**Who needs it and why**
- Survey and inspection crews who fly over land without a runway.
- They need a fixed-wing drone that takes off and lands vertically on four lift rotors and cruises on a separate propeller.
- They operate the fleet themselves and repair it at their own bench.

**Goals**
- Payload: up to 0.4 kg, looking straight down. The first is a mapping camera, 50 × 56 × 35 mm, with four M2.5 threads on 40 × 44 mm and a 28 mm lens.
- Flight time: 1.5 hours, cruising at about 20 m/s.
- Span in flight: 2.4 m.
- Take-off mass: 5.6 kg.
- Supply: 22.2 V, to suit the crews' chargers.

**Transport and set-up**
- No packed unit is larger than 1.15 × 0.95 m in plan.
- One person makes it ready in 10 minutes, without tools and without loose wing pieces.
- It lands on cut grass or a mat.

**Safety**
- One pull by hand from outside cuts power to every motor.

**Loads and environment**
- Gusts, pull-ups and hard landings: 3 g.
- Dry weather, -10 to 40 °C. It may stand in full sun, with surfaces up to 80 °C.

**Upkeep**
- Motors, motor controllers, servos and propellers can be changed with hand tools, without soldering or cutting a bond.

**Making**
- 200 a year.
- The maker is a small drone workshop. It cannot lay up composite skins, and a few people assemble by hand.

# The design

## What the brief turns into

I add up about 6.75 kg with full payload, an estimate until the first aircraft is weighed, so I size for 66 N. At 3 g the wing lifts 198 N.

The wing has 0.46 m². At 20 m/s it needs a lift coefficient of 66 / (245 × 0.46) = 0.59. It stalls near 14 m/s if it reaches 1.2.

## Getting 2.4 m of wing into 1.15 m

| Option | At the brief's limits | Verdict |
|---|---|---|
| Plug-in outer panels | Short enough, but leaves loose pieces | Out |
| One sliding panel a side, 85 mm overlap | (1,200 + 85) / 2 = 643 a side, 1,285 mm stowed | Too long |
| Two sliding panels a side | 2,400 - 2 × (345 + 340) = 1,030 mm | Chosen |

Each panel must swallow the next, so the sections step down from 43 to 34 to 26.5 mm thick.

The fixed main spar is a 14 × 10 carbon tube that runs unbroken through the centre rib. The middle panel's 18 × 16 tube slides over it on nylon bushes, and the tip panel's ribs slide over that tube. At 3 g, half the lift acts about 0.535 m out: 99 × 0.535 = 53 N m. With the spar alone (199 mm³) and no relief from the wing's weight, that is 266 MPa. The supplier has to show the tube's strength, also at 80 °C.

A spring latch at each joint drops a peg into the sliding skin. Carbon hardly grows in the sun, but 457 mm of ASA that is 60 K warmer grows 457 × 0.00009 × 60 = 2.5 mm. The end stops therefore lie 3 mm past the latched place. Magnets hold the stowed panels.

## Where the lift rotors can go

Left on, the booms would make the packed aircraft 1,213 mm wide with the rotors turned across. With them turned by 34° it comes under 1,150, but is then 762 + 381 × sin 34° = 975 mm long, over the 950 allowed. So the booms come off.

They hang at x = 416, at the mouth of the fixed inner panel. A 15-inch rotor there clears the 18-inch nose propeller's disc by about 14 mm; a 16-inch one would leave about 2. Booms further out would need a longer fixed panel.

The rotors stand 212 mm ahead of the leading edge and 550 behind it. The aircraft should balance at 51, so the front pair carries (550 - 51) / 762 = 65.5%, or 21.6 N each. Ideal power is 21.6 × √(21.6 / (2 × 1.225 × 0.114)) = 190 W, about 290 W at the shaft. At some 5,500 rpm that is 0.5 N m. The rear motors are rated at just that, and their 0.7 N m peak would give only 1.4 times hover thrust here, too little for gusts. The front motors are therefore 8 mm taller and rated at 0.7 N m; their 0.9 N m peak gives 1.8 times. They then draw 290 × 1.8^1.5 / 0.8 / 22.2 = 39 A, too close on an estimate to the 40 A of the wing plugs' contacts: at 20 V it would be 44 A. The controllers need a 40 A limit, and the thrust left on a low pack has to be worked out.

## Stopping the booms from twisting the wing

A rear rotor at its peak, about 30 N, twists the inner panel by 30 × 0.505 = 15 N m about the main spar. One-millimetre ASA skins would turn about 1.3°. Aluminium skins of 0.38 mm turn about 0.1°, so the inner panel alone is metal. An aluminium end frame keeps its mouth in shape.

Each boom is lifted straight up and held by two knob screws, 152 mm apart. Its two power plugs mate on the way. Screw preload runs through aluminium sleeves, not nylon. The motor controllers sit in the boom's saddle, with a metal plate below them in the airflow.

## Landing without legs

The nose propeller has a radius of 228 mm, but its shaft is only 67 mm above the belly. Legs would have to be over 160 mm long. Instead, a Hall sensor and two magnets let the controller park the blades level, and the aircraft lands on its belly. The V-tail points up, on one tube from the pod, so the booms leave without it.

In cruise, with a lift-to-drag ratio of 10, the propeller must deliver 6.6 N × 20 m/s = 132 W. That is about 0.3 N m at 5,500 rpm, against 0.9 N m rated.

## Steering through a telescoping wing

No pushrod can pass a nesting panel. A separate battery in each tip would be one more thing to charge. Each aileron servo therefore sits in its tip panel, in line with the hinge, and is fed by a flat cord on a spring reel. Drawn out, the cord runs over about 870 mm of its 900.

At 30 m/s and full deflection an aileron needs about 0.5 × 551 Pa × 0.0112 m² × 0.04 m = 0.12 N m. The servo is rated at 0.3.

## Power and the stop

Hover draws about 2 × (290 + 112) / 0.8 / 22.2 = 45 A. The 17 Ah pack feeds one board through 110 A connectors. A pull-out key in the pod's side breaks the main bus. A short in a motor branch could set its leads alight before the pack's 125 A fuse blows, so each branch has a fuse of its own on the board: 50 A for a lift motor's 14 AWG leads, which melt near 166 A, and 60 A for the cruise motor's 12 AWG, which melt near 235 A. Both lie above the motors' peaks of 40 and 55 A. They are soldered in, so a blown one needs an iron. Boom leads lie in a covered bead in the lower inner skin, clear of the sliding panel.

The pack is changed through a hatch on six quarter-turn studs. Heads sunk in the hatch would need a hex key, so the studs' stems reach 21, 34 and 41 mm up from the pod's flange and end in wings 10 mm long. As they turn, the skin beside them comes no higher than about 19, 33 and 40 mm, so fingers can turn them freely.

## Materials and how each family is made

| Pieces | Material | Process | What it asks of the shape |
|---|---|---|---|
| Inner skins | Aluminium 5052, 0.38 | Pressed, painted | Upper and lower halves |
| Middle and tip skins, centre cover | ASA | Vacuum-formed | Open shells |
| Seam strips, lead covers | ASA | Sawn from drawn profile | One section along the length |
| Pod sides | ASA, 1.6 wall | Injection-moulded | 0.6° draft, pulled sideways |
| Ribs, bands, latches, saddles, clamps, cowl, hatch, wing cradle, tail hub, fins, control surfaces, smaller fittings | PA12 | Laser-sintered | Powder holes in closed rooms |
| Deck, plates, end frames, camera bracket | Aluminium 5052 | Laser-cut; bracket bent | Flat blanks |
| Collars; propeller caps | Aluminium 6061 | Milled; turned | Simple clamping faces |
| Bushes, sliders, stop collars | PA6 | Turned | Round |
| Battery tray | PC | Routed | Flat sheet |
| Power board | FR4 | Printed circuit | – |

Sintering suits 200 sets a year of intricate pieces because it needs no tools. The pod sides are the only injection mouldings; their tool's payback is not costed.

Spars, arms, motors, servos, controllers and propellers are bought.

## Assembly and repair

1. Bond the pod sides round the bulkhead; fit the nose and the tray.
2. Fit the deck with its modules and plug every pod lead while it lies open.
3. Build the inner wing on its spars, then slide on and stop each finished panel.
4. Set the wing down; its two plugs meet the board. Fit booms, tail, payload and battery.

With the wing off the pod and stowed, the aileron cords unplugged and the tip cap unscrewed, the stop screws lie at the open tip and the panels draw off. The bushes are bonded, so new ones mean cutting a bond. Wing servos come out through a hatch, tail servos through the fin's root. The tail's connector is bonded into the tail tube, so each tail servo's lead has a plug of its own in the hub. The plug measures 8 × 4 mm, and its slack lets it out through the hub's 32 × 8 mm window once the fin is drawn off. The left fin also holds the satellite receiver. Its lead plugs into the receiver at the fin's root, with slack to draw the fin off and unplug it. Controllers have plugs and bullet sockets.

## Check against the brief

| Target | Verdict |
|---|---|
| 0.4 kg payload, camera interface | Met: bay rated at 0.4 kg, which at 3 g is 12 N, or 3 N on each of its plate's four M3 screws; threads on 40 × 44 |
| 1.5 h at 20 m/s | Missed with a safe reserve; draw, and the pack's charge at -10 °C, to be tested: cruise takes 132 / (0.75 × 0.85) + 20 for electronics = 227 W; 227 W × 1.47 h + 34 Wh for two minutes of hover = 368 of 377 Wh, almost no reserve. An empty pack drops the aircraft, so the autopilot is set to land it with a fifth left, after (0.8 × 377 - 34) / 227 = 1.2 h |
| 2.4 m span | Met: 2 × 1,200 mm |
| 5.6 kg | Missed: about 6.75 kg estimated. A lighter pack would cut the flight further, so would 6.75 kg and 1.2 h suit the buyer? |
| 22.2 V | Met: six cells of 3.7 V |
| 1.15 × 0.95 m packed | Met: body 1.03 × 0.86 m; booms 0.82 m with rotors across |
| 10 minutes, no tools | Wing, booms and battery: no tools and no loose wing pieces, with four latches, four knobs and the hatch's six winged studs. Time: to be tested |
| Landing on grass or a mat | To be tested; depends on the blades parking level and on a belly only 110 mm wide |
| One pull cuts all motors | Met in the wiring; pulling the key under the 45 A of hover, the 101 A of transition and the 150 A peak is to be tested |
| 3 g | Spar not shown until its tube's strength is known; skins and joints to be tested |
| -10 to 40 °C, sun | Latch travel met by calculation; hot nylon and ASA to be tested |
| Repair by hand tools | To be tested: screws and plugs throughout, with a plug for each tail servo that passes the hub's window |
| 200 a year, small workshop | No composite lay-up; assembly hours and the cost of moulds and press tools have to be worked out |

These weak spots stay open:
- The front lift motors hover at about 70% of their rating, but the failure of any lift motor still drops the aircraft. More rotors or a parachute must be worked out, and the buyer asked whether crews may fly without.
- The small tail leaves an estimated stability margin of only 8% of the chord: 5% with the balance at 57, and 6 / 197 = 3% more because the front motors' weight brings it to 51. An error in that estimate could cost control, so the fins must grow; their size has to be worked out.
- The arms may ring near 20 Hz on their nylon saddles, which needs a test; if it upsets the autopilot, the saddles must be stiffer.
- The ASA skins give under a hand, so they need thicker sheet or, in the tip panels only, inner stiffeners: the middle panels must let the tips slide in.
- The arms' sleeves, the latches and the ruddervators' rods are bonded, so changing an arm, a latch or a ruddervator means cutting a bond. The brief's upkeep doesn't list these, but the buyer should be asked.

Open points that hold up its release:
- Larger fins, not yet in the model that follows.
- The answer to a failed lift motor, the spar tube's strength and the front motors' current limit.
- The buyer's answers.

design.py (build123d, millimetres) builds the pieces and their assembly, and ends with product, the parts list, where each made piece names the folder of its shop programs. Its other words: bodies: what moves as one, the first standing still; joins: how the copies of a body hold; joints: a tree, each at 0 in the pose drawn; stops: copies that meet at the end of a range; cables: drawn only; order: each copy with the way it comes from, and how far; show: about six seconds of the product at work; limbs: a latch, tab or flap that bends as part of its piece; yearly: how many are made in a year; spec: the ratings, loads, sizes and flows of such a product; drives: what moves each axis; tools: tool points with their payload; balances: it walks, flies, swims or balances. Part 1 of 5:

FILE: design.py
"""Telescoping-wing VTOL quadplane. x runs along the span (+x is the aircraft's left), y aft from the leading edge, z up from the belly."""
import functools
import math
from bisect import bisect
from itertools import accumulate

from build123d import *


# Layout
SPAN = 2400
WING_Z = 114  # chord plane above the belly
BOOM_X, BOOM_Z = 416, 77
ROTOR_Y = (-212, 550)  # front and rear lift rotors
NOSE_Z = 67  # propeller shaft
TAIL_Z = 70  # tail tube
V_ANGLE = 34  # each fin above the level
GLUE = 0.1  # bond line
BOND, PUSH = 0.3, 0.2  # play of a printed or moulded round seat that is bonded, and of one that is pushed together
DRAFT = 0.6  # degrees, on moulded faces
LEAN = math.tan(math.radians(DRAFT))

# Wing sections: station x, y of the nose, y of the tail, thickness, camber, height of the parting plane
ROOT_X, INNER_JOINT, OUTER_JOINT, CAP_X = 56, 440, 818, 1172
BAND_LIP, BAND_LAP, BAND_WALL, BAND_GAP, ROOT_BAND = 2, 4, 1.4, 0.6, 6
MIDDLE_TRAVEL, TIP_TRAVEL = 345, 340
CENTRE_BOSS, BUSH_FLANGE, MIDDLE_RIB_W, TIP_RIB_W = 8, 2, 12, 10
HOOP_W, HOOP_PLAY, HOOP_END = 8, 0.4, 214  # the fixed rib in which the middle panel slides
OVERTRAVEL = 3  # the stops on the carbon tubes lie so far past the latched place, so that skins 75 K warmer still latch
MIDDLE_X = CENTRE_BOSS + BUSH_FLANGE + MIDDLE_TRAVEL  # hidden root of the middle panel
TIP_X = MIDDLE_X + MIDDLE_RIB_W + BUSH_FLANGE + TIP_TRAVEL  # hidden root of the tip panel
INNER = [(ROOT_X, 0, 234, 43, 8.2, 0), (INNER_JOINT - BAND_LIP, 0, 222, 38.5, 7.6, 0)]
INNER_SKIN = [(2 * GLUE, *INNER[0][1:]), *INNER]  # the inner panels meet on the centre rib
CENTRE_PANEL_X, CENTRE_PANEL_Y, CENTRE_PANEL_H = (46, 50), (76, 90, 154, 168), 1.6  # raised in the centre cover: its top and foot, its two ramps, its height
CENTRE = [(s * x, *INNER[0][1:], h) for s in (-1, 1) for x, h in ((CENTRE_PANEL_X[0], CENTRE_PANEL_H), (CENTRE_PANEL_X[1], 0), (ROOT_X - 0.3, 0))[::s]]
MIDDLE = [(MIDDLE_X + 2, 4, 210, 34, 6.8, 1), (INNER_JOINT + 2, 4, 210, 34, 6.8, 1), (OUTER_JOINT - BAND_LIP, 4, 188, 31, 6.3, 1)]
TIP = [(TIP_X, 7.5, 176, 26.5, 5.4, 2), (OUTER_JOINT + 4, 7.5, 176, 26.5, 5.4, 2), (CAP_X, 9, 142, 24.5, 4.6, 2)]
CAP = [(CAP_X + 0.2, *TIP[-1][1:]), (1181, 9, 138, 23.5, 4.4, 2), (1190, 9.5, 116, 20, 3.6, 3), (1197, 11, 80, 12.5, 2, 4), (SPAN / 2, 15, 52, 5, 0.8, 4.5)]
SKIN, SKIN_SEAM = 1.0, 0.18
METAL_SKIN = 0.38
STRIP_T, STRIP_DEPTH, WEDGE_Y, EDGE_STRIP_Y = 0.6, 3.5, (6.5, 1.5), (5.5, 0)  # the strips that lap the skins' seams: behind the nose, and ahead of the tail
NOSE_STRIPS = {"Inner": (INNER, 10, 436), "Middle": (MIDDLE, 369, 814), "Tip": (TIP, 829, 1163)}  # panel, from and to
TAIL_STRIPS = {"Inner": (INNER, ROOT_X + 0.2, 437.5), "Middle": (MIDDLE, 444, 814)}
CENTRE_STRIP = (INNER_SKIN, 2 * GLUE - ROOT_X, ROOT_X - 2 * GLUE)
END_FRAME_X, END_FRAME_T, END_FRAME_WEB, END_FRAME_TAIL, END_FRAME_EYE = INNER_JOINT - BAND_LIP - BAND_LAP, 2.28, 2.6, 4.5, 7
EDGE = 1.5  # half the trailing edge's thickness
DUCT_Y, DUCT_W, DUCT_DEPTH = 125, 72, 8  # cable bead in the inner panel's lower skin
LEAD_COVER_X, LEAD_COVER_Y, LEAD_COVER_T = (47, 399), (18, 23), 0.5  # the strip that closes it: from and to; half its free span and half its width
BOX_Y, RIB_END_Y = 111, 98.5  # rear edges of the tip panel's skins and ribs
ROOT_HOLE, ROOT_HOLE_X, LEAD_HOLE, LINER = 30, 25, 14, 1  # the cables come up from the pod, through lined holes
CORD_X, CORD_WAY, FAIRLEAD_D = 3, (7, 8), 4  # each aileron cord rises through a way that its plug passes, and turns over a bar

# Spars: y, fixed tube (outside, bore), sliding tube (outside, bore), all
SPAR_Z = 6
MAIN_SPAR = (45, (14, 10), (18, 16))
REAR_SPAR = (88, (8, 6), (12, 10))
SPARS = (MAIN_SPAR, REAR_SPAR)
SLIDE_PLAY = 0.15  # on a tube's ground outside
BUSH_L, SLIDER_L, BUSH_WALL = 20, 12, 1
STOP_D, STOP_SPIGOT, STOP_PLUG_L = 15.2, 2, 8  # screwed to the ends of the main spar and of each rear tube, whose bores are alike
TUBE_END = 832
SPAR_ENDS = {MAIN_SPAR: TUBE_END - MIDDLE_TRAVEL, REAR_SPAR: TUBE_END - MIDDLE_TRAVEL - STOP_SPIGOT - STOP_PLUG_L - 1}
OUTER_RIB_X = TUBE_END - OVERTRAVEL - BUSH_FLANGE - TIP_RIB_W
LEAD_Y, REEL, REEL_AT = 118, (34, 8), (847, 132, 0.2)  # way of the aileron's flat cord, and the spring reel that keeps it taut
CORD_PLUG, CORD_PLUG_Z = (4, 5), 86  # three poles, under the wing's middle
CAP_SPIGOT_L, CAP_SCREWS_Y = 8, (30, 66)  # each tip cap is screwed on from below

CATCH = (68, 7.4)  # y and z of the magnets that hold the stowed panels
MAGNET, KEEPER, MAGNET_GAP = (10, 15), (16, 2), 0.3  # diameter and length; each holds 25 N against a weight of 5 N
KEEPER_PROUD = BUSH_FLANGE - (MAGNET[1] - MIDDLE_RIB_W) / 2 - MAGNET_GAP

# Latches, from the joint's station and the top of the sliding panel
LATCH_Y, LATCH_W, LATCH_BACK, LATCH_TIP = 78, 12, -8, 24
LATCH_STEP, LATCH_ROOT, LATCH_ARM, LATCH_HEAD = 2.4, 1.6, (0.6, 2.2), (13, 2.6)  # under the root and its thickness; under and over the arm; start and top of the head
LATCH_PEG_X, LATCH_PEG_D, LATCH_BITE, LATCH_HOLE, LATCH_LIFT = 18.5, 6, 1.6, 7, 9
LATCH_PIVOT, GUARD_X, GUARD_T = (2, sum(LATCH_ARM) / 2), 17, (2.6, 1.2)  # the band's finger over the arm: its reach, and its thickness at root and tip
LATCH_ROOF = LATCH_STEP + LATCH_ROOT + GLUE

# Servo and control surfaces, along the hinge from the servo's seat, all
SERVO_L, SERVO_W, SERVO_H, SERVO_AX, SERVO_SEAT, SERVO_EAR = 23.5, 8, 16.8, 5.75, 5.5, 1.2
SERVO_HOLES, SERVO_LUGS, SERVO_LUG_S = (-8, 20), (-9.5, 21.5), -7  # ears across the case in a fin, flat lugs in the wing
SPLINE_D, HORN_D, HORN_ARM, HORN_TOP = 4, 6.4, (8, 3), 11
SURFACE_START, SURFACE_WALL, SURFACE_EDGE, HINGE_GAP = 6.3, 0.8, 1.0, 0.7
ROD_D, ROD_START, KNUCKLE_D, KNUCKLE_W = 2, 13, 5.6, 4
AILERON_X, HINGE_Y, AILERON_DROOP, SPAR_WEB_Y = 890, 116, 4.5, 105
AILERON = ((SURFACE_START, 9, 53), (286.5, 6.8, 26))  # station, nose radius, chord behind the hinge
AILERON_KNUCKLES = (24, 155)
AILERON_ROOT, AILERON_SWEEP, AILERON_FULL_X, BAND_FLARE = 9.5, 32, 955, (1.3, 0.9)  # its root is cut back to a cone about the hinge: radius and half angle
SERVO_HATCH, SERVO_HATCH_Z, SERVO_HATCH_SCREWS, SERVO_HATCH_FLOOR = ((823, 881), (114, 152)), 2.2, ((827.5, 123), (876.5, 147)), 1.2  # in the wing's axes
AILERON_RANGE, RUDDER_RANGE = (-22, 28), (-28, 20)  # trailing edge down is positive
RUDDER = ((SURFACE_START, 5.9, 45), (205, 4.0, 27))
RUDDER_KNUCKLES = (24, 115)

# Tail: fin sections from the tube's axis
FIN = [(20, 432, 584, 18, 0, 0), (250, 538, 620, 11.5, 0, 0)]
FIN_TIP = [FIN[1], (256, 541, 618, 10, 0, 0), (260, 546, 612, 6.5, 0, 0), (262, 554, 602, 2.5, 0, 0)]
FIN_TIP_ROOM = [(249, 539.5, 608, 9.2, 0, 0), (258, 545, 604, 6, 0, 0)]
FIN_EDGE, FIN_WALL, FIN_HINGE, FIN_SERVO = 0.9, 0.8, 0.68, 22
FIN_SCREW_Y, JOINER_Y, JOINER, JOINER_SPAN = 472, 492, (6, 4), (10, 100)
TAIL_TUBE, TAIL_TUBE_Y, TAIL_BOLT_Y = (22, 20), (265, 460), 285
HUB_D, HUB_Y, HUB_BORE, HUB_SEAT, HUB_WALL = 27, (412, 530, 586), 18, 12, 1
HUB_KEY = (3, 6)  # a notch in the tube's end, which clocks the hub

# Pod rows: y, half width, belly, back, fullness, height of the widest line
POD = [(-210, 25, 42, 92, 2, 67), (-182, 37, 28, 103, 2.3, 66), (-151, 48, 15, 113, 2.9, 64), (-112, 53, 7, 122, 3.7, 62),
       (-66, 55, 2, 129, 4.6, 62), (-16, 55, 0, 134, 5.5, 62), (50, 55, 0, 138, 5.5, 62), (130, 54, 3, 131, 5.5, 62),
       (180, 50, 12, 121, 4.5, 64), (234, 38, 31, 108, 3, 68), (290, 20, 50, 90, 2.2, 70), (315, 15, 55, 85, 2, 70)]
FAIRING = [(-145, 10.5, 106, 133.5, (2, 4), 123.5), (-128, 14.5, 106, 136, (3.2, 4), 122), (-110, 17, 108, 138, (3.2, 4), 121),
           (-99, 17.5, 110, 138, (2.6, 4), 120), (-90, 17, 111, 132, (2.3, 4), 119), (-82, 14, 112, 125, (2.2, 4), 118)]
POD_WALL, SIDE_WALL, SEAM, KEEL = 1.1, 1.6, 0.3, 0.015  # printed and moulded walls; slope of the belly from its seam
LIP, LIP_INSET, LIP_END_Y = 2.5, (0.8, 1.5), 262  # the left side's tongue: its reach, and its faces below the skin
PEGS, PEG_D = [(-112, 10.5), (250, 40), (250, 99.8)], 2.5  # y and z of the pins that locate the sides
PEG_FLOAT = 0.6  # the front pin's slot and the groove's front end let the two mouldings differ so much in length
NOSE_Y, COWL_Y, HATCH_Y, DECK_END_Y, SEAM_Z = -210, -151, -8, 234, 92
HATCH_STUDS = [(s * x, y) for x, y in ((41, -134), (44, -74), (45, -16)) for s in (1, -1)]
STUD_HEAD, STUD_D, STUD_NECK = (4.5, 2), 3, 1.5  # quarter-turn studs: the head's diameter and height
STUD_REACH, STUD_WING = (21, 34, 41), (10, 2, 6)  # front to rear, their stems end above the hatch's skin in wings for the fingers: length, thickness, height
RETAINER, RETAINER_Z, RECEPTACLE = (1.9, 4.5, 0.5), 1.1, (4.6, 4, 0.3)  # their E-clips: groove, outside, thickness; their receptacles: diameter, length, leaf
HATCH_FOOT, TETHER_EYE, TETHER_KNOT = (7.2, 3.4), (-24, -66, 121), (-44, -3.5, 128)  # the hatch hangs on a cord from the cradle's brow
CREASE_D, CREASE_H, CREASE_ANGLE = 1.4, 0.4, 35  # along the cowl's back, and along both shoulders of cowl and hatch
HATCH_OPENING, VENT_SLOT = 74, (28, 7)
COWL_SCREWS = [(s * x, z) for x, z in ((32, 81), (25, 40)) for s in (1, -1)]
BROW_Y = 26
WING_SCREWS, WING_SCREW_Z, WING_PAD, TAB, STRINGER = ((49.5, 60), (42, 186)), 84, 2.2, 6.5, 4  # inner face of the pad, y
FRAME_T, COWL_PILOT, FIREWALL_D, FIREWALL_T, FIREWALL_Y = 2.5, 54, 43, 1.9, NOSE_Y + 2
NOSE_VENT_R, NOSE_VENT_D, NOSE_BORE = 16, 6, 11
COWL_GAP = 2  # below the hatch: the motor's cooling air leaves here
CHIN, CHIN_Y, EXHAUST = (32, 26), -190, (54, 5)  # it comes in under the cowl, and part of it leaves by the belly
BULKHEAD_Y, BULKHEAD_T, BULKHEAD_RIB, WELL_FLOOR, PAD = -141, 1, 4.5, 1.5, (42, 72, 2)
PHASE_WAY, PHASE_PITCH, PHASE_GUIDE = (39, 64), 4.5, (30.9, -180)  # the three phases, one above the other: x and z at the bulkhead, x and y in the cowl

# Inside the pod, all
BATTERY, BATTERY_Y = (70, 116, 82), -81  # pack, payload and computer lie so far forward that the aircraft balances at 24 % of the mean chord
QS8, PLUG_GRIP = (26, 13), 0.05  # section of the QS8 connector; the squeeze of any plug's contacts
PACK_SOCKET_Y, PACK_SOCKET_FOOT, PACK_PLUG_L, PACK_LOOP = 20, 1.5, 12, (44, 10, 16)  # from the middle of the pack's top
TRAY_Y, TRAY_L = -77, 104
TRAY_Z, TRAY_T, TRAY_RIBS, STRAP_Y, STRAP_W, STRAP_T = 18, 2, (-47, 0, 48), (-29, 29), 20, 1.2
STRAP_L, STRAP_LAP, BUCKLE, BUCKLE_X, SIDE_STOP_Z = 400, 60, (9, 25, 2.8), 29, 30  # 312 of a strap go round pack and tray
DECK_Z, DECK_T, DECK_SCREWS = 50, 1.21, [(s * x, y) for x, y in ((45, 14), (45, 128), (26, 208)) for s in (1, -1)]
DECK_OUTLINE = [(49, -3), (49, 136), (43, 157), (26, 166), (26, 196), (30, 203), (30, 214), (20, 214), (14, 197)]
DECK_WINDOWS = [(-2, 102, 30, 16, 90), (-21.5, 24, 46, 21, 90), (20.5, 29, 56, 23, 90), (-29, 105, 48, 22, 90), (0, 143, 60, 18, 0), (0, 175, 30, 24, 0)]  # x, y, length, width, angle
BOARD, BOARD_Y, BOARD_T, BOARD_HOLES, STANDOFF_H = (84, 84), 113, 2, [(x, y) for y in (-38, 38) for x in (38, -38)], 6
BOARD_WIRES = {"battery plus": (12.5, -35), "battery minus": (26.5, -35), "cruise plus": (-2, -17), "cruise minus": (-2, -5)}
BOARD_PLUGS = {"autopilot": (-34, 2), "signals": (-34, 18), "computer": (35, -20), "radio": (35, 12), "tail": (35, 24)}
FUSE, FUSES = (11, 5, 4), [(7.5, -17), (7.5, 8), (-7.5, 8), (7.5, 27), (-7.5, 27)]  # one for each motor's branch, the cruise motor's first
# The wing's two plugs are D-sub 9W4, shell B: flange, shell, screw holes and power contacts along y
DSUB_FLANGE, DSUB_SHELL, DSUB_HOLES, DSUB_POWER, DSUB_HOLE_D = (12.5, 53, 0.8), (7.9, 38.4), (-23.5, 23.5), (-15.6, -8.8, 8.8, 15.6), 3.1
WING_PLUG_X, WING_SOCKET_Z, WING_PLUG_Z, WING_PLUG_TOP = 20, 6.3, 13, 24  # flanges and solder cups above the board
TAIL_CONNECTOR, TAIL_CONNECTOR_Z = (10, 5.5), 4.4  # eight poles; above the tail tube's axis
GROMMET_HOLE, GROMMET_BORE, GROMMET_OD, GROMMET_FLANGE, GROMMET_GROOVE, GROMMET_AT = 14, 11, 18, 1.8, 1.5, (-11, 61)  # an 8 x 4 plug passes it
# Modules: size, middle on the deck, tapped holes
AUTOPILOT = ((39, 52, 17), (-21.5, 24), [(x, y) for x in (-15, 15) for y in (-21, 21)])
RADIO = ((48, 32, 12), (0, 175), [(-19, 0), (19, 0)])
COMPUTER = ((42, 62, 20), (20.5, 29), [(x, y) for x in (-16, 16) for y in (-26, 26)])
RECEIVER, RECEIVER_Y = (18, 18, 6), 457  # with the compass, in the left fin's root: 290 from the power board, and 200 from the radio's aerials
AERIAL, AERIAL_AT, AERIAL_RIBS = (8, 44, 1), (24, 242, 70), (-17, 17)  # one on each side of the tail cone, behind the wing's metal
CRUISE_ESC = ((28, 56, 9), (24, 100), [(9, -16), (-9, 22)])
LIFT_ESC = ((22, 42, 9), (0, 0), [(0, -15), (0, 12)])
CRUISE_BULLETS, LIFT_BULLETS = [(x, -23) for x in (-6, 0, 6)], [(x, 18) for x in (-5, 0, 5)]  # sockets of the phases, on the lids
XT60, XT60_PITCH, XT60_Y, XT60_SOCKET, XT60_REACH = (16, 8), 7.2, -16, 13, (-7, 9)  # a lift controller's XT60I stands on its lid: its place and height, and the plug's tip and back from its mouth
XT90, XT90_PITCH, XT90_Y, XT90_REACH = (21, 10), 11, 8, (-9, 12)  # the cruise controller's lies on its lid
PAYLOAD, PAYLOAD_Y, PAYLOAD_Z, PAYLOAD_LENS = (50, 56, 35), 21, 3.3, 28
PAYLOAD_PLATE, PAYLOAD_T, HOOD_D, HOOD_H = (72, 80), 1.21, 37, 8  # the hood keeps the lens 8 above the ground
PAYLOAD_HOLES = [(x, y) for x in (-20, 20) for y in (-22, 22)]
PLATE_SCREWS = [(x, y) for x in (-31, 31) for y in (-35, 35)]
RANGER, RANGER_Y, RANGER_Z, RANGER_EARS = (24, 18, 12), 106, 15, 16
KEY_X, KEY_Y, KEY_L = -48.5, 92, 21  # mouth of the arming socket
KEY_PINS, KEY_PIN_D = [(KEY_X + 17, KEY_Y - BOARD_Y + y) for y in (-6.5, 6.5)], 4.6  # on the board
PITOT, PITOT_Y, PITOT_BEND, PITOT_LEG = (3, 2), (-242, -144.5), 6, 22  # tube; its mouth and its leg
PITOT_CLIP, PITOT_BARB, PITOT_BEARING = (-17, -9, 0.8), 0.45, (3, 4.3, 4.7, 7, 3)  # the clip's ends and wall; bearing 683: bore, inner ring, shield, outside, width
AIRSPEED, AIRSPEED_AT = (20, 16, 13), (-51, -80, NOSE_Z)  # the sensor, and the static port under it
INDEX, INDEX_R, PARK_SENSOR = (4, 2), 16, (8, 6, 5.5)  # magnets in the cruise motor's bell, and the Hall sensor that parks the blades level
CAMERA, CAMERA_Y, CAMERA_Z, LENS_D, LENS_L = 19, -118, 123, 14, 16
BRACKET_T, BRACKET_R, BRACKET_DROP, BRACKET_SCREWS = 0.91, 1, 11.5, [(-6.5, 17), (6.5, 17)]

# Booms
ARM, ARM_HOLE, ARM_HOLE_Y = (20, 18), 8, 16
SOCKET_D, SOCKET_Y = 25, ((5.5, 62), (236.5, 180))  # mouth and floor, front and rear
SOCKET_SLIT, CRUSH_RIB = (2, 17.5), (0.45, 0.64, 8)  # four ribs at its floor grip the arm's end: radius at lead-in and floor, length
SADDLE_W, SADDLE_WALL, SADDLE_Y, BAY_Y, BAY_DEPTH = 36, 1.2, (24, 218), (66, 176), 29
SADDLE_CHIN, BOLT_INSET = 14, 17
SADDLE_RAIL, SADDLE_FRAME = (4, 3), (18, 1, (-18, 20))  # width and height of the rails along each wall; each cross frame's distance from the bay's middle, thickness, foot and top
SADDLE_SLEEVE, CLAMP_SLEEVE = (6, 4.2), (4.5, 3.2)  # aluminium: the screws' preload passes through them, and not through the nylon
SADDLE_BOLTS = (SOCKET_Y[0][1] - BOLT_INSET, SOCKET_Y[1][1] + BOLT_INSET)
KNOB, KNOB_HUB, KNOB_STUD = (25, 14), (10, 6), 45  # diameter and height
HOOK_W, HOOK_R, HOOK_Y = 18, 10, -7
ESC_PLATE_T, ESC_Y, BAY_OPENING = 1.21, (-23, 23), 92
HOLDER, HOLDER_FUNNEL = (25, 29, 2), (12, 4)  # the tower under the wing that carries a boom's plugs: width, length, corner; its funnel's depth and lead-in
ESC_PLATE_SCREWS = [(x, y) for x in (-13.5, 13.5) for y in (-50.5, 50.5)]
COLLAR_D, COLLAR_W, COLLAR_LUG, COLLAR_BOLT, COLLAR_SLIT, COLLAR_FILLET, COLLAR_LEAD = 31, 12.7, (14, 22), 18, 2.5, 2.2, 0.4
CLAMP, CLAMP_END = (34, 56, 13), 7
CLAMP_SCREWS = [(x, y) for x in (-13.5, 13.5) for y in (-24.5, 24.5)]
CLAMP_PIN, CLAMP_PIN_Y = (3, 24), 24.5  # through ring and arm: it keeps the motor upright
CLAMP_FLOOR, CLAMP_FLOOR_HOLE, WASHER = 1, (10, 6.5, 6.5), (7, 3.2, 0.5)
MOTOR_PLATE, MOTOR_PLATE_T = (36, 58), 1.9
MOTOR_PLATE_HOLE = 11  # for the shaft's end, and for the phases, which the arm's smaller hole keeps off its edge
LIFT_D, LIFT_H, LIFT_BASE, LIFT_STATOR, LIFT_PCD, PROP_PITCH, PROP_PILOT = 52, (50, 42), 44, 46, 25, 12, 4  # the front motors carry more, and are taller than the rear ones
LIFT_PROP_D, PROP_HUB_D, PROP_HUB_H, PROP_CAP_D, PROP_CAP_T = 381, 36, 22, 39, 3
LIFT_BLADE = [(12, 22, 42, 7, 0, 11), (30, 34, 38, 5, 1, 11), (60, 43, 28, 3.6, 2, 13), (100, 41, 20, 2.8, 2, 14), (145, 31, 14, 2, 3, 15),
              (178, 17, 11, 1.4, 5, 15.5), (LIFT_PROP_D / 2, 5, 10, 0.8, 8, 16)]  # radius, chord, angle, thickness, sweep, height

# Cruise drive
CRUISE_D, CRUISE_H, CRUISE_STATOR, CRUISE_SHAFT = 42, 56, 35, (8, 6)  # the shaft is hollow
CRUISE_HOLES = [(9.5, 0), (-9.5, 0), (0, 12.5), (0, -12.5)]  # 19/25 cross
SPINNER_Y, SPINNER_L, SPINNER_D, SPINNER_MOUTH = NOSE_Y - 1.5, 29, 49, 12
YOKE_PIN, YOKE_Z, YOKE_NOSE, YOKE_FORK, BLADE_ROOT, BLADE_FOLD = 30, 8, 19, 13, 8, 60
NOSE_PROP_D = 457
NOSE_BLADE = [(16, 9, 55, 7, 0, 0), (34, 27, 48, 6, 0, 0), (62, 37, 37, 4.6, 0, 0), (105, 39, 27, 3.4, 0, 0), (150, 32, 21, 2.4, 1, 0),
              (180, 19, 17, 1.6, 4, 0), (NOSE_PROP_D / 2 - YOKE_PIN, 4, 15, 0.8, 10, 0)]

# Fasteners: head diameter, head height, key
CAP_HEAD = {3: (5.5, 3, 2.5), 4: (7, 4, 3)}
BUTTON_HEAD = {2.5: (4.7, 1.4, 1.5), 3: (5.7, 1.65, 2)}
LOCK_NUT = {3: (5.5, 2.4, 4), 4: (7, 3.2, 5)}  # across flats, height of the hexagon, height
SUNK_D, SUNK_H = 6.72, 1.86
INSERT_L, PILOT, CLINCH_HOLE = 4, 1.75, 4.2
CLEAR = {2: 2.4, 2.5: 2.9, 3: 3.4, 4: 4.3}

UP, DOWN = (Align.CENTER, Align.CENTER, Align.MIN), (Align.CENTER, Align.CENTER, Align.MAX)
CUT, KEEP = Mode.SUBTRACT, Mode.INTERSECT
X, Y, Z = Vector(1, 0, 0), Vector(0, 1, 0), Vector(0, 0, 1)
SIDES = (1, -1)  # left, right
OVER = Rot(0, 180, 0)  # upside down


# Features
def along(point, way, across=None):
    """A place whose z points that way."""
    return Plane(origin=point, z_dir=way, x_dir=across or (Y if abs(Vector(way).X) > 0.9 else X)).location


def block(x, y, z, mode=Mode.ADD):
    """A box between pairs of limits."""
    with Locations((sum(x) / 2, sum(y) / 2, sum(z) / 2)):
        Box(abs(x[1] - x[0]), abs(y[1] - y[0]), abs(z[1] - z[0]), mode=mode)


def rods(places, d, start, end, mode=Mode.ADD):
    """Bosses or holes along the z of each place."""
    with Locations(*[(p if isinstance(p, Location) else Location(p)) * Pos(0, 0, (start + end) / 2) for p in places]):
        Cylinder(d / 2, abs(end - start), mode=mode)


def seats(places, d, depth, lead=0.4):
    """Bores that run down from each place, with a lead-in chamfer."""
    rods(places, d, 0, -depth, CUT)
    with Locations(*places):
        Cone(d / 2, d / 2 + lead, lead, align=DOWN, mode=CUT)


def insert_seats(places, d=3):
    """Holes for heat-set inserts, with room for the screw's tip."""
    rods(places, d + 1, 0, -INSERT_L - 1.5, CUT)


def wide(w):
    return -w / 2, w / 2


ALL = wide(3000)


# Features of mouldings that are pulled along x
def drafted(x, y, z, at, way, mode=Mode.ADD):
    """A box with these limits at x = at; toward +x it grows (way 1) or shrinks by the draft."""
    grown = [(u, way * LEAN * (u - at)) for u in x]
    loft([Face(Wire.make_polygon([(u, y[0] - g, z[0] - g), (u, y[1] + g, z[0] - g), (u, y[1] + g, z[1] + g), (u, y[0] - g, z[1] + g)])) for u, g in grown], ruled=True, mode=mode)


def boss(x, y, z, d, mode=Mode.ADD):
    """A round boss or core pin of diameter d at its inner end."""
    with Locations(along((x[0], y, z), X)):
        Cone(d / 2, d / 2 + LEAN * (x[1] - x[0]), x[1] - x[0], align=UP, mode=mode)


def about(middle, width):
    return middle - width / 2, middle + width / 2


def moulded(outer, room, shut, pins):
    """The outer body less the core's room, the openings that the core shuts off, and the cavity's pins."""
    add(outer)
    for steel in (shut, room, pins):
        add(steel, mode=CUT)


# Aerofoils
def station(panel, x):
    """The panel's section at x."""
    a, b = next(((a, b) for a, b in zip(panel, panel[1:]) if x <= b[0]), panel[-2:])
    return tuple(u + (v - u) * (x - a[0]) / (b[0] - a[0]) for u, v in zip(a, b))


def moved_to(section, x):
    return (x, *section[1:])


def on_foil(section, share, side, duct=0, edge=EDGE):
    """The point at that share of the chord: side 1 above, -1 below, 0 on the mean line. NACA four-digit thickness."""
    x, nose, tail, thick, camber, lift, *raised = section
    half = 5 * thick * (0.2969 * share**0.5 - 0.126 * share - 0.3516 * share**2 + 0.2843 * share**3 - 0.1036 * share**4) + edge * share**2
    y = nose + (tail - nose) * share
    bead = duct * math.cos(math.pi * min(abs(y - DUCT_Y) / DUCT_W, 0.5)) ** 2 * (side < 0)
    a, b, c, d = CENTRE_PANEL_Y
    panel = sum(raised) * max(min((y - a) / (b - a), (d - y) / (d - c), 1), 0) * (side > 0)
    return Vector(x, y, lift + camber * share * (1 - share) * (5.2 - 2.6 * share) + side * half - bead + panel)


def foil_z(section, y, side, duct=0):
    return on_foil(section, (y - section[1]) / (section[2] - section[1]), side, duct).Z


def flank(section, side, inset=0.0, duct=0, to=None, edge=EDGE, count=28):
    """Points from the nose aft along one side, inset from the skin; they end at y = to, or where the two sides close."""
    x, nose, tail, _, _, lift = section[:6]
    last = (min(to or tail, tail - max(inset, 0)) - nose) / (tail - nose)
    while (on_foil(section, last, 1, 0, edge) - on_foil(section, last, -1, 0, edge)).Z < 2 * inset + 0.9:
        last -= 0.002
    spot = lambda u: on_foil(section, last * (1 - math.cos(u * math.pi / 2)), side, duct, edge)
    points = [Vector(x, nose + inset, lift)]
    for k in range(1, count + 1):
        way = (spot(k / count) - spot(k / count - 1e-4)).normalized()
        points.append(spot(k / count) + Vector(0, way.Z, -way.Y) * side * inset)
    points[-1] = Vector(x, spot(1).Y - (0 if to else min(inset, 0)), points[-1].Z)
    return points


def curve(points):
    return Edge.make_spline(points, parameters=list(range(len(points))))


def lines(*points):
    return [Edge.make_line(a, b) for a, b in zip(points, points[1:])]


def arcs(points):
    return [Edge.make_three_point_arc(*points[k:k + 3]) for k in range(0, len(points) - 2, 2)]


def foil(section, inset=0.0, duct=0, to=None, edge=EDGE, count=28):
    """The whole section as a face."""
    upper, lower = (flank(section, side, inset, duct, to, edge, count) for side in SIDES)
    return Face(Wire([curve(upper[::-1] + lower[1:]), *lines(lower[-1], upper[-1])]))


def skin_line(section, side, inset, duct=0, to=None):
    """One face of a skin: its points from the seam at the nose, and the point where it comes back to the seam at the tail."""
    points, seam = flank(section, side, inset, duct, to), section[5] + side * SKIN_SEAM / 2
    points[0] = Vector(section[0], section[1] + inset, seam)
    return points, [] if to else [Vector(section[0], points[-1].Y + 0.2, seam)]


def gauge(panel):
    return METAL_SKIN if panel in (INNER, INNER_SKIN) else SKIN


def skin_end(panel, section):
    """Where a skin ends open: ahead of the tip's hinge line, or on the inner panel's tail strip."""
    return BOX_Y if panel is TIP else section[2] - METAL_SKIN if panel is INNER_SKIN else None


def skin_section(panel, section, side):
    (outer, outer_end), (inner, inner_end) = (skin_line(section, side, inset, DUCT_DEPTH * (panel is INNER_SKIN), skin_end(panel, section)) for inset in (0, gauge(panel)))
    return Face(Wire([curve(outer), *lines(outer[-1], *outer_end, *inner_end, inner[-1]), curve(inner), *lines(inner[0], outer[0])]))


def handed(part, hand):
    """The left-hand piece as it is, or its mirror image."""
    if hand > 0:
        return part
    with BuildPart() as other:
        add(part.mirror(Plane.YZ))
    return other.part


# Pod lofts
def even_curve(fine, ways, count=16):
    """A spline through evenly spaced points of a fine polyline, with these directions at its ends."""
    run = [0, *accumulate((b - a).length for a, b in zip(fine, fine[1:]))]
    spots = [(bisect(run, s := run[-1] * k / count) - 1, s) for k in range(1, count)]
    points = [fine[0], *(fine[i] + (fine[i + 1] - fine[i]) * ((s - run[i]) / (run[i + 1] - run[i])) for i, s in spots), fine[-1]]
    return Edge.make_spline(points, [way * (run[-1] / count) for way in ways], parameters=list(range(count + 1)), scale=False)


HALF_TURN = [(math.cos(k * math.pi / 400) * (k != 200), math.sin(k * math.pi / 400) * (0 < k < 400)) for k in range(401)]


def pod_section(y, half, low, high, above, below, mid):
    """A superellipse across the pod."""
    return Wire([even_curve([Vector(half * math.copysign(abs(c) ** (2 / power), c), y, mid + height * s ** (2 / power)) for c, s in HALF_TURN], [Z * math.copysign(1, way * height) for way in SIDES])
                 for height, power in ((high - mid, above), (low - mid, below))])


def side_section(y, half, low, high, above, below, mid, past=0):
    """Its left half, with draft from the seam; a room reaches past the seam."""
    flanks = [(half * s ** (2 / above), c, high - mid if c > 0 else mid - low) for c, s in HALF_TURN]
    fine = [Vector(x, y, mid + (height - KEEL * x) * math.copysign(abs(c) ** (2 / above), c)) for x, c, height in flanks]
    back = [fine[-1] - X * past, fine[0] - X * past] if past else []
    return Wire([even_curve(fine, [Vector(1, 0, -KEEL), Vector(-1, 0, -KEEL)], 24), *lines(fine[-1], *back, fine[0])])


def faired(rows, count):
    """Rows at even steps, on curves that pass through the given ones without overshoot."""
    rates = [[(v - u) / (b[0] - a[0]) for u, v in zip(a, b)] for a, b in zip(rows, rows[1:])]
    slopes = [rates[0], *([2 * p * q / (p + q) if p * q > 0 else 0 for p, q in zip(a, b)] for a, b in zip(rates, rates[1:])), rates[-1]]
    out = []
    for i in range(count):
        y = rows[0][0] + (rows[-1][0] - rows[0][0]) * i / (count - 1)
        k = min(bisect([r[0] for r in rows], y), len(rows) - 1) - 1
        h = rows[k + 1][0] - rows[k][0]
        t = (y - rows[k][0]) / h
        out.append([(1 + 2 * t) * (1 - t) ** 2 * a + t * (1 - t) ** 2 * h * p + t * t * (3 - 2 * t) * b + t * t * (t - 1) * h * q for a, b, p, q in zip(rows[k], rows[k + 1], slopes[k], slopes[k + 1])])
    return out


def body(rows, wall, count, outline=pod_section):
    """A smooth solid through the rows, or the room inside a wall of that thickness."""
    rows = faired([(*r[:4], *(r[4] if isinstance(r[4], tuple) else (r[4], r[4])), r[5]) for r in rows], count)
    near = [(rows[max(k - 1, 0)], rows[min(k + 1, count - 1)]) for k in range(count)]
    thick = [[wall * math.hypot(1, (b[i] - a[i]) / (b[0] - a[0])) for i in (1, 2, 3)] for a, b in near]
    return Solid.make_loft([outline(r[0], r[1] - t[0], r[2] + t[1], r[3] - t[2], *r[4:]) for r, t in zip(rows, thick)])


@functools.cache
def pod(wall=0.0):
    return body(POD, wall, 26)


def crease(angle, start, end):
    """A fine ridge along the pod's back, at that angle round its sections from the left side."""
    c, s, points = math.cos(math.radians(angle)), math.sin(math.radians(angle)), []
    for y, half, _, high, power, mid in faired(POD, 53):
        if start - 11 < y < end + 11:
            way = Vector(half * math.copysign(abs(c) ** (2 / power), c), 0, (high - mid) * s ** (2 / power)).normalized()
            skin = max((point for point, _ in pod().find_intersection_points(Axis((0, y + GLUE, mid), way))), key=way.dot)
            points.append(skin - way * (CREASE_D / 2 - CREASE_H))
    path = Edge.make_spline(points)
    return Solid.sweep(Face(Wire.make_circle(CREASE_D / 2, Plane(origin=path @ 0, z_dir=path % 0))), path)


# Places that several pieces share
def spar_places(x, hand=1, spars=SPARS):
    """On each spar's axis at x, z pointing outboard."""
    return [along((hand * x, spar[0], SPAR_Z), X * hand) for spar in spars]


def latch_place(x, nested):
    """At a joint's station x, on the sliding panel's upper skin and square to it."""
    front, middle, back = (foil_z(station(nested, x + LATCH_PEG_X), LATCH_Y + s * LATCH_W / 2, 1) for s in (-1, 0, 1))
    return Location((0, LATCH_Y, round(middle, 2)), (round(math.degrees(math.atan2(back - front, LATCH_W)), 1), 0, 0))


def aileron_hinge(hand=1):
    """Origin on the servo's seat, z outboard along the hinge, x aft along the aileron."""
    a, b = (Vector(hand * x, HINGE_Y, foil_z(station(TIP, x), HINGE_Y, 0)) for x in (AILERON_X - SERVO_SEAT, CAP_X))
    way, aft = (b - a).normalized(), Y.rotate(Axis.X, -AILERON_DROOP)
    return Plane(origin=a, z_dir=way, x_dir=aft - way * aft.dot(way)).location


def rudder_hinge():
    """The same in a fin."""
    a, b = (on_foil(section, FIN_HINGE, 0) for section in FIN)
    way = (b - a).normalized()
    return Plane(origin=a + way * FIN_SERVO, z_dir=way, x_dir=Z.cross(way)).location


def servo_lugs(hand=1):
    """Under each lug of an aileron's servo, z pointing down."""
    return [aileron_hinge(hand) * along((x, -hand * SERVO_EAR / 2, SERVO_LUG_S), -Y * hand) for x in SERVO_LUGS]


def cap_screws(hand=1):
    """On the tip's lower skin and square to it, z pointing out."""
    x = CAP_X - CAP_SPIGOT_L / 2
    low = lambda y: foil_z(station(TIP, x), y, -1)
    return [along((hand * x, y, low(y)), Vector(0, low(y + 0.5) - low(y - 0.5), -1).normalized()) for y in CAP_SCREWS_Y]


FIN_PLACES = [Location((0, 0, 0), (0, -turn, 0)) for turn in (V_ANGLE, 180 - V_ANGLE)]
SERVO_FORWARD = Rot(0, 0, 180)
WING_SCREW_PLACES = [along((s * x, y, WING_SCREW_Z), X * s) for x, y in WING_SCREWS for s in SIDES]
COWL_SEATS = [(x, COWL_Y + LEAN * (POD[2][1] - abs(x)), z) for x, z in COWL_SCREWS]  # on the pod's drafted front frame
HATCH_SEATS = [(x, y, SEAM_Z - LEAN * (POD[5][1] - abs(x))) for x, y in HATCH_STUDS]
DECK_TOP, BOARD_TOP = DECK_Z + DECK_T, DECK_Z + STANDOFF_H + BOARD_T
KEY_PLACE = along((KEY_X, KEY_Y, BOARD_TOP + QS8[1] / 2), -X)
WELL_SEATS = [(x, 2 * COWL_Y + FRAME_T - y + GLUE / 2, z) for x, y, z in COWL_SEATS]  # behind that frame
NOSE_PLACE = along((0, FIREWALL_Y + FIREWALL_T, NOSE_Z), Y)  # the cruise motor's mounting face
LIFT_HOLES = [(LIFT_PCD / 2 * math.cos(math.radians(a)), LIFT_PCD / 2 * math.sin(math.radians(a))) for a in (45, 135, 225, 315)]
PROP_HOLES = [(-PROP_PITCH / 2, 0), (PROP_PITCH / 2, 0)]
ARM_LENGTHS = [abs(y - socket[1]) + CLAMP[1] / 2 for y, socket in zip(ROTOR_Y, SOCKET_Y)]
BRACKET_Z = CAMERA_Z - BRACKET_DROP
CORD_WAY_Y = LEAD_Y + CORD_WAY[1] / 2 - 0.6  # the cords lie on its front wall
BAY_MIDDLE = sum(BAY_Y) / 2
HOLDER_WINDOW = (HOLDER[0] + BOND, HOLDER[1] + BOND, HOLDER[2] + BOND / 2)
BOOM_PLUG_Y = [way * (ESC_Y[1] + XT60_Y) for way in (-1, 1)]  # from the bay's middle


# Wing
def make_wing_cradle():
    """The pod's back: it wraps the leading edge, is bonded to the wing, and is screwed into the pod by four tabs."""
    root, flange = (-60, *INNER[0][1:5], WING_Z), WING_SCREWS[0][0] - TAB
    with BuildPart() as room:
        add(pod(POD_WALL))
        block(ALL, (HATCH_Y - 5, DECK_END_Y - 2), (SEAM_Z - 5, 200), KEEP)
        for s in SIDES:
            extrude(foil(moved_to(root, s * flange), -GLUE - POD_WALL, DUCT_DEPTH, to=DUCT_Y - 20), 20, dir=X * s, mode=CUT)  # glue flange
            for x, y in WING_SCREWS:
                block((s * (x - TAB), s * 60), about(y, 12), (SEAM_Z - 10, WING_Z + 3), CUT)
        rods([TETHER_KNOT], 6, -3, 10, CUT)
    with BuildPart() as cradle:
        add(pod())
        block(ALL, (HATCH_Y, DECK_END_Y), (SEAM_Z, 200), KEEP)
        add(room.part, mode=CUT)
        block(ALL, (BROW_Y, 300), (WING_Z + 5, 200), CUT)
        for s in SIDES:  # tabs, and a stringer between them under the wing's bead
            for x, y in WING_SCREWS:
                block((s * (x - TAB), s * x), about(y, 12), (WING_SCREW_Z - 5, SEAM_Z + 1))
            with BuildSketch(Plane.XY.offset(WING_SCREW_Z - 2)):
                Polygon(*[(s * (x - 1), y) for x, y in WING_SCREWS], *[(s * (x - 1 - STRINGER), y) for x, y in WING_SCREWS[::-1]], align=None)
            extrude(amount=16, dir=Z)
        extrude(foil(root, -GLUE, DUCT_DEPTH), 120, dir=X, mode=CUT)
        insert_seats(WING_SCREW_PLACES)
        rods([TETHER_KNOT], 3.5, -1, 10, CUT)  # the tether's knot lies sunk here
        rods([TETHER_KNOT], 1.6, -4, 0, CUT)
    return cradle.part


def make_skin(panel, side, hand):
    """The upper (side 1) or lower skin of a panel."""
    with BuildPart() as skin:
        loft([skin_section(panel, section, side) for section in panel], ruled=True)
        for place, d in skin_holes(panel, side):
            rods([place], d, -5, 5, CUT)
        if panel is INNER_SKIN and side < 0:
            with BuildSketch():  # the plug holder stands in this window
                with Locations((BOOM_X, BAY_MIDDLE)):
                    RectangleRounded(*HOLDER_WINDOW)
            extrude(amount=-30, mode=CUT)
    return handed(skin.part, hand)


def make_centre_cover():
    """Bonded over the joint of the upper skins, between the root bands."""
    with BuildPart() as cover:
        loft([foil(section, -GLUE - SKIN) for section in CENTRE], ruled=True)
        loft([foil(section, -GLUE) for section in (moved_to(CENTRE[0], -ROOT_X), *CENTRE[1:-1], moved_to(CENTRE[-1], ROOT_X))], ruled=True, mode=CUT)
        block(ALL, (BROW_Y + SEAM, INNER[0][2] - 1), (0, 50), KEEP)
    return cover.part


def skin_holes(panel, side):
    """The latch's hole above; below, the cable holes, the driver's way to the aileron servo, and the tip cap's screws. Each with z pointing out."""
    if side > 0:
        holes = [(x + LATCH_PEG_X, LATCH_Y, LATCH_HOLE) for x, nested in ((INNER_JOINT, MIDDLE), (OUTER_JOINT, TIP)) if panel is nested]
    elif panel is INNER_SKIN:
        holes = [(0, CORD_WAY_Y, LEAD_HOLE), (ROOT_HOLE_X, DUCT_Y, ROOT_HOLE)]
    else:
        x, y, _ = (servo_lugs()[0] * Pos(0, 0, 10)).position
        holes = [(x, y, 6)] * (panel is TIP)
    screws = [(place, CLEAR[2]) for place in cap_screws() if panel is TIP and side < 0]
    return [*((along((x, y, foil_z(station(panel, x), y, side, DUCT_DEPTH * (panel is INNER_SKIN))), Z * side, Y), d) for x, y, d in holes), *screws]


def nose_profile(panel, *ends):
    """It fits the panel's sharpest nose; y from the nose, z from the seam."""
    section = min((station(panel, x) for x in ends), key=lambda s: s[3] ** 2 / (s[2] - s[1]))
    faces = [[flank(section, side, inset, to=section[1] + STRIP_DEPTH, count=6)[:-1] for side in SIDES] for inset in (gauge(panel) + GLUE, gauge(panel) + GLUE + STRIP_T)]
    outside, inside = ([(round(p.Y - section[1], 2), round(p.Z - section[5], 2)) for p in upper[::-1] + lower[1:]] for upper, lower in faces)
    return outside + inside[::-1]


def tail_profile(panel, *ends):
    """A wedge; y from the tail, z from the seam. Between metal skins it is the trailing edge itself."""
    sections, reach = [station(panel, x) for x in ends], WEDGE_Y if gauge(panel) == SKIN else EDGE_STRIP_Y
    height = lambda y, side: side * (min(side * (foil_z(s, s[2] - y, side) - s[5]) for s in sections) - gauge(panel) - 1.3 * GLUE)
    return [(-y, round(height(y, side), 2)) for side in SIDES for y in reach[::side]]


def duct_floor(x, y):
    """The inside of the inner panel's cable bead."""
    return foil_z(station(INNER_SKIN, abs(x)), y, -1, DUCT_DEPTH) + METAL_SKIN


def lead_cover_profile(panel, *ends):
    """A shallow trough that spans the bead and lies on its flanks; y from the bead's middle, z from its floor."""
    spans = [-y for y in LEAD_COVER_Y[::-1]] + list(LEAD_COVER_Y)
    under = [(y, round(max(duct_floor(x, DUCT_Y + y) - duct_floor(x, DUCT_Y) for x in ends) + 1.3 * GLUE, 2)) for y in spans]
    return under + [(y, round(z + LEAD_COVER_T, 2)) for y, z in under[::-1]]


def make_strip(profile, panel, start, end):
    """A sawn profile. A seam's strip is bonded half to each skin, so that they form a lap joint."""
    with BuildPart() as strip:
        with BuildSketch(Plane.YZ):
            with BuildLine():
                Polyline(*profile(panel, start, end), close=True)
            make_face()
        extrude(amount=(end - start) / 2, both=True)
    return strip.part


def make_root_band():
    with BuildPart() as band:
        extrude(foil(moved_to(INNER[0], 0), -GLUE - BAND_WALL, DUCT_DEPTH), ROOT_BAND, dir=X)
        extrude(foil(moved_to(INNER[0], 0), -GLUE, DUCT_DEPTH), ROOT_BAND, dir=X, mode=CUT)
    return band.part

def make_mouth_band(panel, nested, hand):
    """The collar round a panel's mouth, with the lip that guides the next panel and a bridge over the latch's root. x = 0 at the joint."""
    duct, start = DUCT_DEPTH * (panel is INNER), (END_FRAME_T + GLUE) * (panel is INNER) - BAND_LIP - BAND_LAP
    wall = END_FRAME_WEB + GLUE if panel is INNER else BAND_WALL  # flush with the end frame
    mouth, latch = station(panel, panel[-1][0] - BAND_LAP - 2), latch_place(panel[-1][0] + BAND_LIP, nested)
    lift, top = math.radians(LATCH_LIFT), LATCH_ROOF + GUARD_T[0]
    stop = lambda x: LATCH_PIVOT[1] + (x - LATCH_PIVOT[0]) * math.tan(lift) + (LATCH_HEAD[1] - LATCH_PIVOT[1]) / math.cos(lift)
    with BuildPart() as band:
        extrude(foil(moved_to(mouth, start), -GLUE - wall, duct), -start, dir=X)
        with Locations(latch * Pos(start / 2, 0, top)):
            Box(-start, LATCH_W + BOND + 4, 5, align=DOWN)
        with BuildSketch(Plane(latch * Rot(90, 0, 0))):  # the lifted latch stops on this finger
            Polygon((0, top), (0, LATCH_ROOF), (LATCH_HEAD[0], stop(LATCH_HEAD[0])), (GUARD_X, stop(GUARD_X)), (GUARD_X, stop(GUARD_X) + GUARD_T[1]), align=None)
        extrude(amount=LATCH_W / 2, both=True)
        extrude(foil(moved_to(mouth, 2 * GLUE - BAND_LIP), -GLUE, duct), 10, dir=-X, mode=CUT)
        extrude(foil(moved_to(nested[0], 1), -BAND_GAP), 10, dir=-X, mode=CUT)
        if nested is TIP:  # the lip is flared for the aileron
            loft([foil(moved_to(TIP[0], k * BAND_FLARE[0]), -BAND_GAP - (1 + k) * BAND_FLARE[1]) for k in (-1.2, 0.1)], ruled=True, mode=CUT)
        with Locations(latch * Pos(0, 0, LATCH_ROOF)):
            Box(20, LATCH_W + BOND, 6, align=DOWN, mode=CUT)
    return handed(band.part, hand)


def make_end_frame():
    """The inner half of the inner band: a hoop bonded round the panel's mouth. It keeps the section's shape under the boom, which hangs on its two lugs.
    It lies flat, x along the chord."""
    mouth, eye_z = station(INNER, END_FRAME_X), BOOM_Z - WING_Z
    latch = latch_place(INNER_JOINT, MIDDLE)
    bridge = Location((LATCH_Y, latch.position.Z), latch.orientation.X)

    def outline(grow, duct, count):
        upper, lower = ([Vector(p.Y, p.Z) for p in flank(mouth, side, -grow, duct, count=count)] for side in SIDES)
        return Face(Wire([*arcs(lower[::-1] + upper[1:]), *lines(upper[-1], lower[-1])][::-1]))

    with BuildPart() as frame:
        with BuildSketch():
            add(outline(2 * GLUE + END_FRAME_WEB, DUCT_DEPTH, 15))
            (front, rear), r = SADDLE_BOLTS, END_FRAME_EYE
            nose, tail = mouth[1] - END_FRAME_WEB, mouth[2] + END_FRAME_TAIL
            Polygon((nose, 0), (nose, -7), (nose + 10, -14), (front - 16, -21), (front - r, eye_z), (front + r, eye_z), (front + 20, -20), (DUCT_Y, -22),
                    (rear - 20, -13), (rear - r, eye_z), (rear + r, eye_z), (rear + 13, -12), (tail, -6), (tail, 3), align=None)
            with Locations(*[(y, eye_z) for y in SADDLE_BOLTS]):
                Circle(r)
                Circle(CLEAR[4] / 2, mode=CUT)
            for y, z, d in ((front + 1, -23, 13), (rear - 2, -17, 18)):
                with Locations((y, z)):
                    Circle(d / 2, mode=CUT)
            with Locations(bridge * Pos(0, LATCH_ROOF)):
                Rectangle(LATCH_W + BOND + 3 * END_FRAME_WEB, 2 * END_FRAME_WEB)
                Rectangle(LATCH_W + BOND, 6, align=(Align.CENTER, Align.MAX), mode=CUT)
            add(outline(2 * GLUE, DUCT_DEPTH, 31), mode=CUT)
        extrude(amount=END_FRAME_T, dir=Z)
    return frame.part


def make_latch():
    """A spring tab: lifted by a fingernail, it draws its peg out of the sliding panel. It is bonded in with the panel drawn out and the peg home, which sets its bite."""
    (low, high), (head, crown), riser, top = LATCH_ARM, LATCH_HEAD, 2 * GLUE - BAND_LIP, LATCH_STEP + LATCH_ROOT
    with BuildPart() as latch:
        with BuildSketch(Plane.XZ) as side:
            Polygon((LATCH_BACK, LATCH_STEP), (riser, LATCH_STEP), (riser, low), (head, low), (head + 1, GLUE), (LATCH_TIP - 2, GLUE), (LATCH_TIP, crown - 0.9), (LATCH_TIP, crown),
                    (head + 1, crown), (head, high), (1, high), (0, top), (LATCH_BACK, top), align=None)
            fillet(side.vertices().filter_by_position(Axis.X, 0.9, 1.1), 1)
        extrude(amount=LATCH_W / 2, both=True)
        fillet(latch.edges().filter_by(Axis.Z).group_by(Axis.X)[-1], 1.5)
        rods([(LATCH_PEG_X, 0, 0)], LATCH_PEG_D, 1, -LATCH_BITE)
        chamfer(latch.edges().group_by(Axis.Z)[0], 0.3)
    return latch.part


def make_rib(section, to, width, bores, windows, catch, duct=0, skin=SKIN):
    """A rib with a rim for the skins, a web in the middle, a boss on each spar and one for the magnet or its keepers (catch: diameter, depth)."""
    catches = [along((hand * width / 2, *CATCH), X * hand) for hand in SIDES]
    with BuildPart() as pocket:
        extrude(foil(moved_to(section, -width), skin + GLUE + 1.2, duct, to and to - 1.2), 2 * width, dir=X)
        block(wide(1.6), ALL, ALL, CUT)
        for place, d in zip(spar_places(0), bores):
            rods([place], d + 4, -width, width, CUT)
        rods(catches[:1], catch[0] + 2.6, width, -2 * width, CUT)
    with BuildPart() as rib:
        extrude(foil(moved_to(section, -width / 2), skin + GLUE, duct, to), width, dir=X)
        add(pocket.part, mode=CUT)
        for hand in SIDES:
            for place, d in zip(spar_places(width / 2, hand), bores):
                seats([place], d + BOND, width / 2, 0.3)
        seats(catches, catch[0] + BOND, catch[1], 0.3)
        rods(catches[:1], MAGNET[0] + BOND, 0, -width, CUT)
        for y, d in windows:
            rods([along((0, y, foil_z(section, y, 0)), X)], d, -2, 2, CUT)
    return rib.part


KEEPER_SEAT = (KEEPER[0], KEEPER[1] - KEEPER_PROUD + GLUE)


def make_centre_rib():
    """The aileron cords rise through its chimney, and turn outboard over two bars."""
    (width, length), top = CORD_WAY, REEL_AT[2] + REEL[1] / 2 - 0.5 - FAIRLEAD_D / 2
    with BuildPart() as rib:
        add(make_rib(INNER[0], skin_end(INNER_SKIN, INNER[0]), 2 * CENTRE_BOSS, [spar[1][0] for spar in SPARS], [(21, 16), (148, 16), (174, 11)], KEEPER_SEAT, DUCT_DEPTH, METAL_SKIN))
        block(ALL, (INNER[0][2] - EDGE_STRIP_Y[0] - 0.5, 300), ALL, CUT)  # the tail strip passes here
        block(wide(width + 2), about(CORD_WAY_Y, length + 2), (duct_floor(0, CORD_WAY_Y) + 1, top))
        block(wide(width), about(CORD_WAY_Y, length), (-30, top + 9), CUT)
        rods([along((s * (width + FAIRLEAD_D + GLUE) / 2, CORD_WAY_Y, top), Y) for s in SIDES], FAIRLEAD_D, *wide(length + 2))
    return rib.part


def make_middle_rib(hand):
    return handed(make_rib(MIDDLE[0], None, MIDDLE_RIB_W, [spar[2][0] for spar in SPARS], [(22, 16), (LEAD_Y, 18), (140, 16), (160, 10)], (MAGNET[0], MIDDLE_RIB_W / 2)), hand)


def make_hoop(hand):
    """Bonded inside the inner skins, where the middle panel's rib stands when it is drawn out. It props the skins, hands the boom's load to the spars, and lets the panel pass.."""
    start, end = MIDDLE_X + OVERTRAVEL, MIDDLE_X + OVERTRAVEL + HOOP_W
    with BuildPart() as hoop:
        loft([foil(station(INNER, x), METAL_SKIN + GLUE) for x in (start, end)], ruled=True)
        block(ALL, (STRIP_DEPTH + 1, HOOP_END), ALL, KEEP)
        loft([foil(station(INNER, x), METAL_SKIN + STRIP_T + 3 * GLUE, to=20, count=8) for x in (start, end)], ruled=True)  # it passes inside the nose strip
        loft([foil(moved_to(MIDDLE[0], x), -gap) for x, gap in ((start - 1, HOOP_PLAY), (end - 2, HOOP_PLAY), (end + 1, HOOP_PLAY + 0.6))], ruled=True, mode=CUT)
    return handed(hoop.part, hand)


def make_tip_rib():
    return make_rib(TIP[0], RIB_END_Y, TIP_RIB_W, [spar[2][0] + 2 * BUSH_WALL for spar in SPARS], [(23, 10)], KEEPER_SEAT)


def bush_sizes(kind, spar):
    """Bore, outside, length, and the flange's diameter if there is one, all."""
    (fixed, fixed_bore), (tube, tube_bore) = spar[1:]
    return {"root": (fixed + SLIDE_PLAY, tube_bore - PUSH, BUSH_L, tube),
            "slider": (fixed + SLIDE_PLAY, tube_bore - PUSH, SLIDER_L, None),
            "rib": (tube + SLIDE_PLAY, tube + 2 * BUSH_WALL, TIP_RIB_W, tube + 2 * BUSH_WALL + 1.5),
            "collar": (CLEAR[3], fixed_bore - PUSH, STOP_SPIGOT, STOP_D)}[kind]


BUSH_CHAMFER = 0.3


def make_bush(kind, spar):
    bore, outside, length, flange = bush_sizes(kind, spar)
    with BuildPart() as bush:
        Cylinder(outside / 2, length, align=UP)
        chamfer(bush.edges().group_by(Axis.Z)[-1], BUSH_CHAMFER)
        if flange:
            Cylinder(flange / 2, BUSH_FLANGE, align=DOWN)
        rods([(0, 0, length)], bore, 0, -length - BUSH_FLANGE, CUT)
        if kind != "collar":
            seats([(0, 0, length)], bore, length, BUSH_CHAMFER)
    return bush.part


def make_stop_plug():
    """Bonded into a tube's end; a stop collar is screwed to it."""
    with BuildPart() as plug:
        Cylinder((MAIN_SPAR[1][1] - BOND) / 2, STOP_PLUG_L, align=DOWN)
        chamfer(plug.edges().group_by(Axis.Z)[0], 0.4)
        insert_seats([(0, 0, 0)])
    return plug.part


def servo_window(place, start, end):
    """The window for a servo's case."""
    with Locations(place * Pos(SERVO_L / 2 - SERVO_AX, 0, (start + end) / 2)):
        Box(SERVO_L + 0.3, SERVO_W + 0.3, end - start, mode=CUT)


def root_cone(hinge, start, grow, mode):
    """The cone of an aileron's root from s = start, grown by a gap or a wall."""
    angle, length = math.radians(AILERON_SWEEP), 300
    r = AILERON_ROOT + (start - SURFACE_START) * math.tan(angle) + grow / math.cos(angle)
    with Locations(hinge * Pos(0, 0, start) * Rot(0, 0, 180)):
        Cone(r, r + length * math.tan(angle), length, align=UP, mode=mode)


def make_trailing_edge(hand):
    """The tip panel's fixed trailing edge: it holds the aileron's servo and cord reel, and runs out behind the aileron's swept root."""
    sections, hinge, front = [*TIP[:2], station(TIP, AILERON_FULL_X)], aileron_hinge(), RIB_END_Y + 0.5
    posts, lugs = [(x, y, SERVO_HATCH_Z) for x, y in SERVO_HATCH_SCREWS], servo_lugs()
    with BuildPart() as tongue:
        loft([foil(section, SKIN + GLUE, to=BOX_Y + 0.6) for section in sections], ruled=True)
        block(ALL, (front, 300), ALL, KEEP)
    with BuildPart() as room:
        loft([foil(section, SKIN + GLUE + SURFACE_WALL, to=BOX_Y + 3) for section in (moved_to(TIP[0], TIP_X - 1), *sections[1:])], ruled=True)
        with BuildPart(mode=Mode.ADD):
            loft([foil(section, SURFACE_WALL) for section in (moved_to(TIP[0], TIP_X - 1), *sections[1:])], ruled=True)
            block(ALL, (BOX_Y + 2, 300), ALL, KEEP)
        block(ALL, (front + SURFACE_WALL, 300), ALL, KEEP)
        block((AILERON_X - 2, AILERON_FULL_X + 1), (0, HINGE_Y + 22), ALL, CUT)
        root_cone(hinge, SERVO_SEAT, HINGE_GAP + SURFACE_WALL, CUT)
        rods(posts, 5.5, -1, 20, CUT)
        rods(lugs, 5, -SERVO_EAR, -20, CUT)
    with BuildPart() as edge:
        loft([foil(section) for section in sections], ruled=True)
        block(ALL, (BOX_Y + 2 * GLUE, 300), ALL, KEEP)
        add(tongue.part)
        add(room.part, mode=CUT)
        block((AILERON_X, AILERON_FULL_X + 1), (0, HINGE_Y + 5), ALL, CUT)
        root_cone(hinge, SERVO_SEAT, HINGE_GAP, CUT)
        servo_window(hinge, 0, SERVO_SEAT + 0.2)
        block(*SERVO_HATCH, (-10, SERVO_HATCH_Z), CUT)
        rods(posts, PILOT, 0, 5.6, CUT)
        rods(lugs, PILOT, 0, -6.7, CUT)
        rods(lugs[:1], 5, 0, 15, CUT)  # the driver reaches the front screw here
    return handed(edge.part, hand)
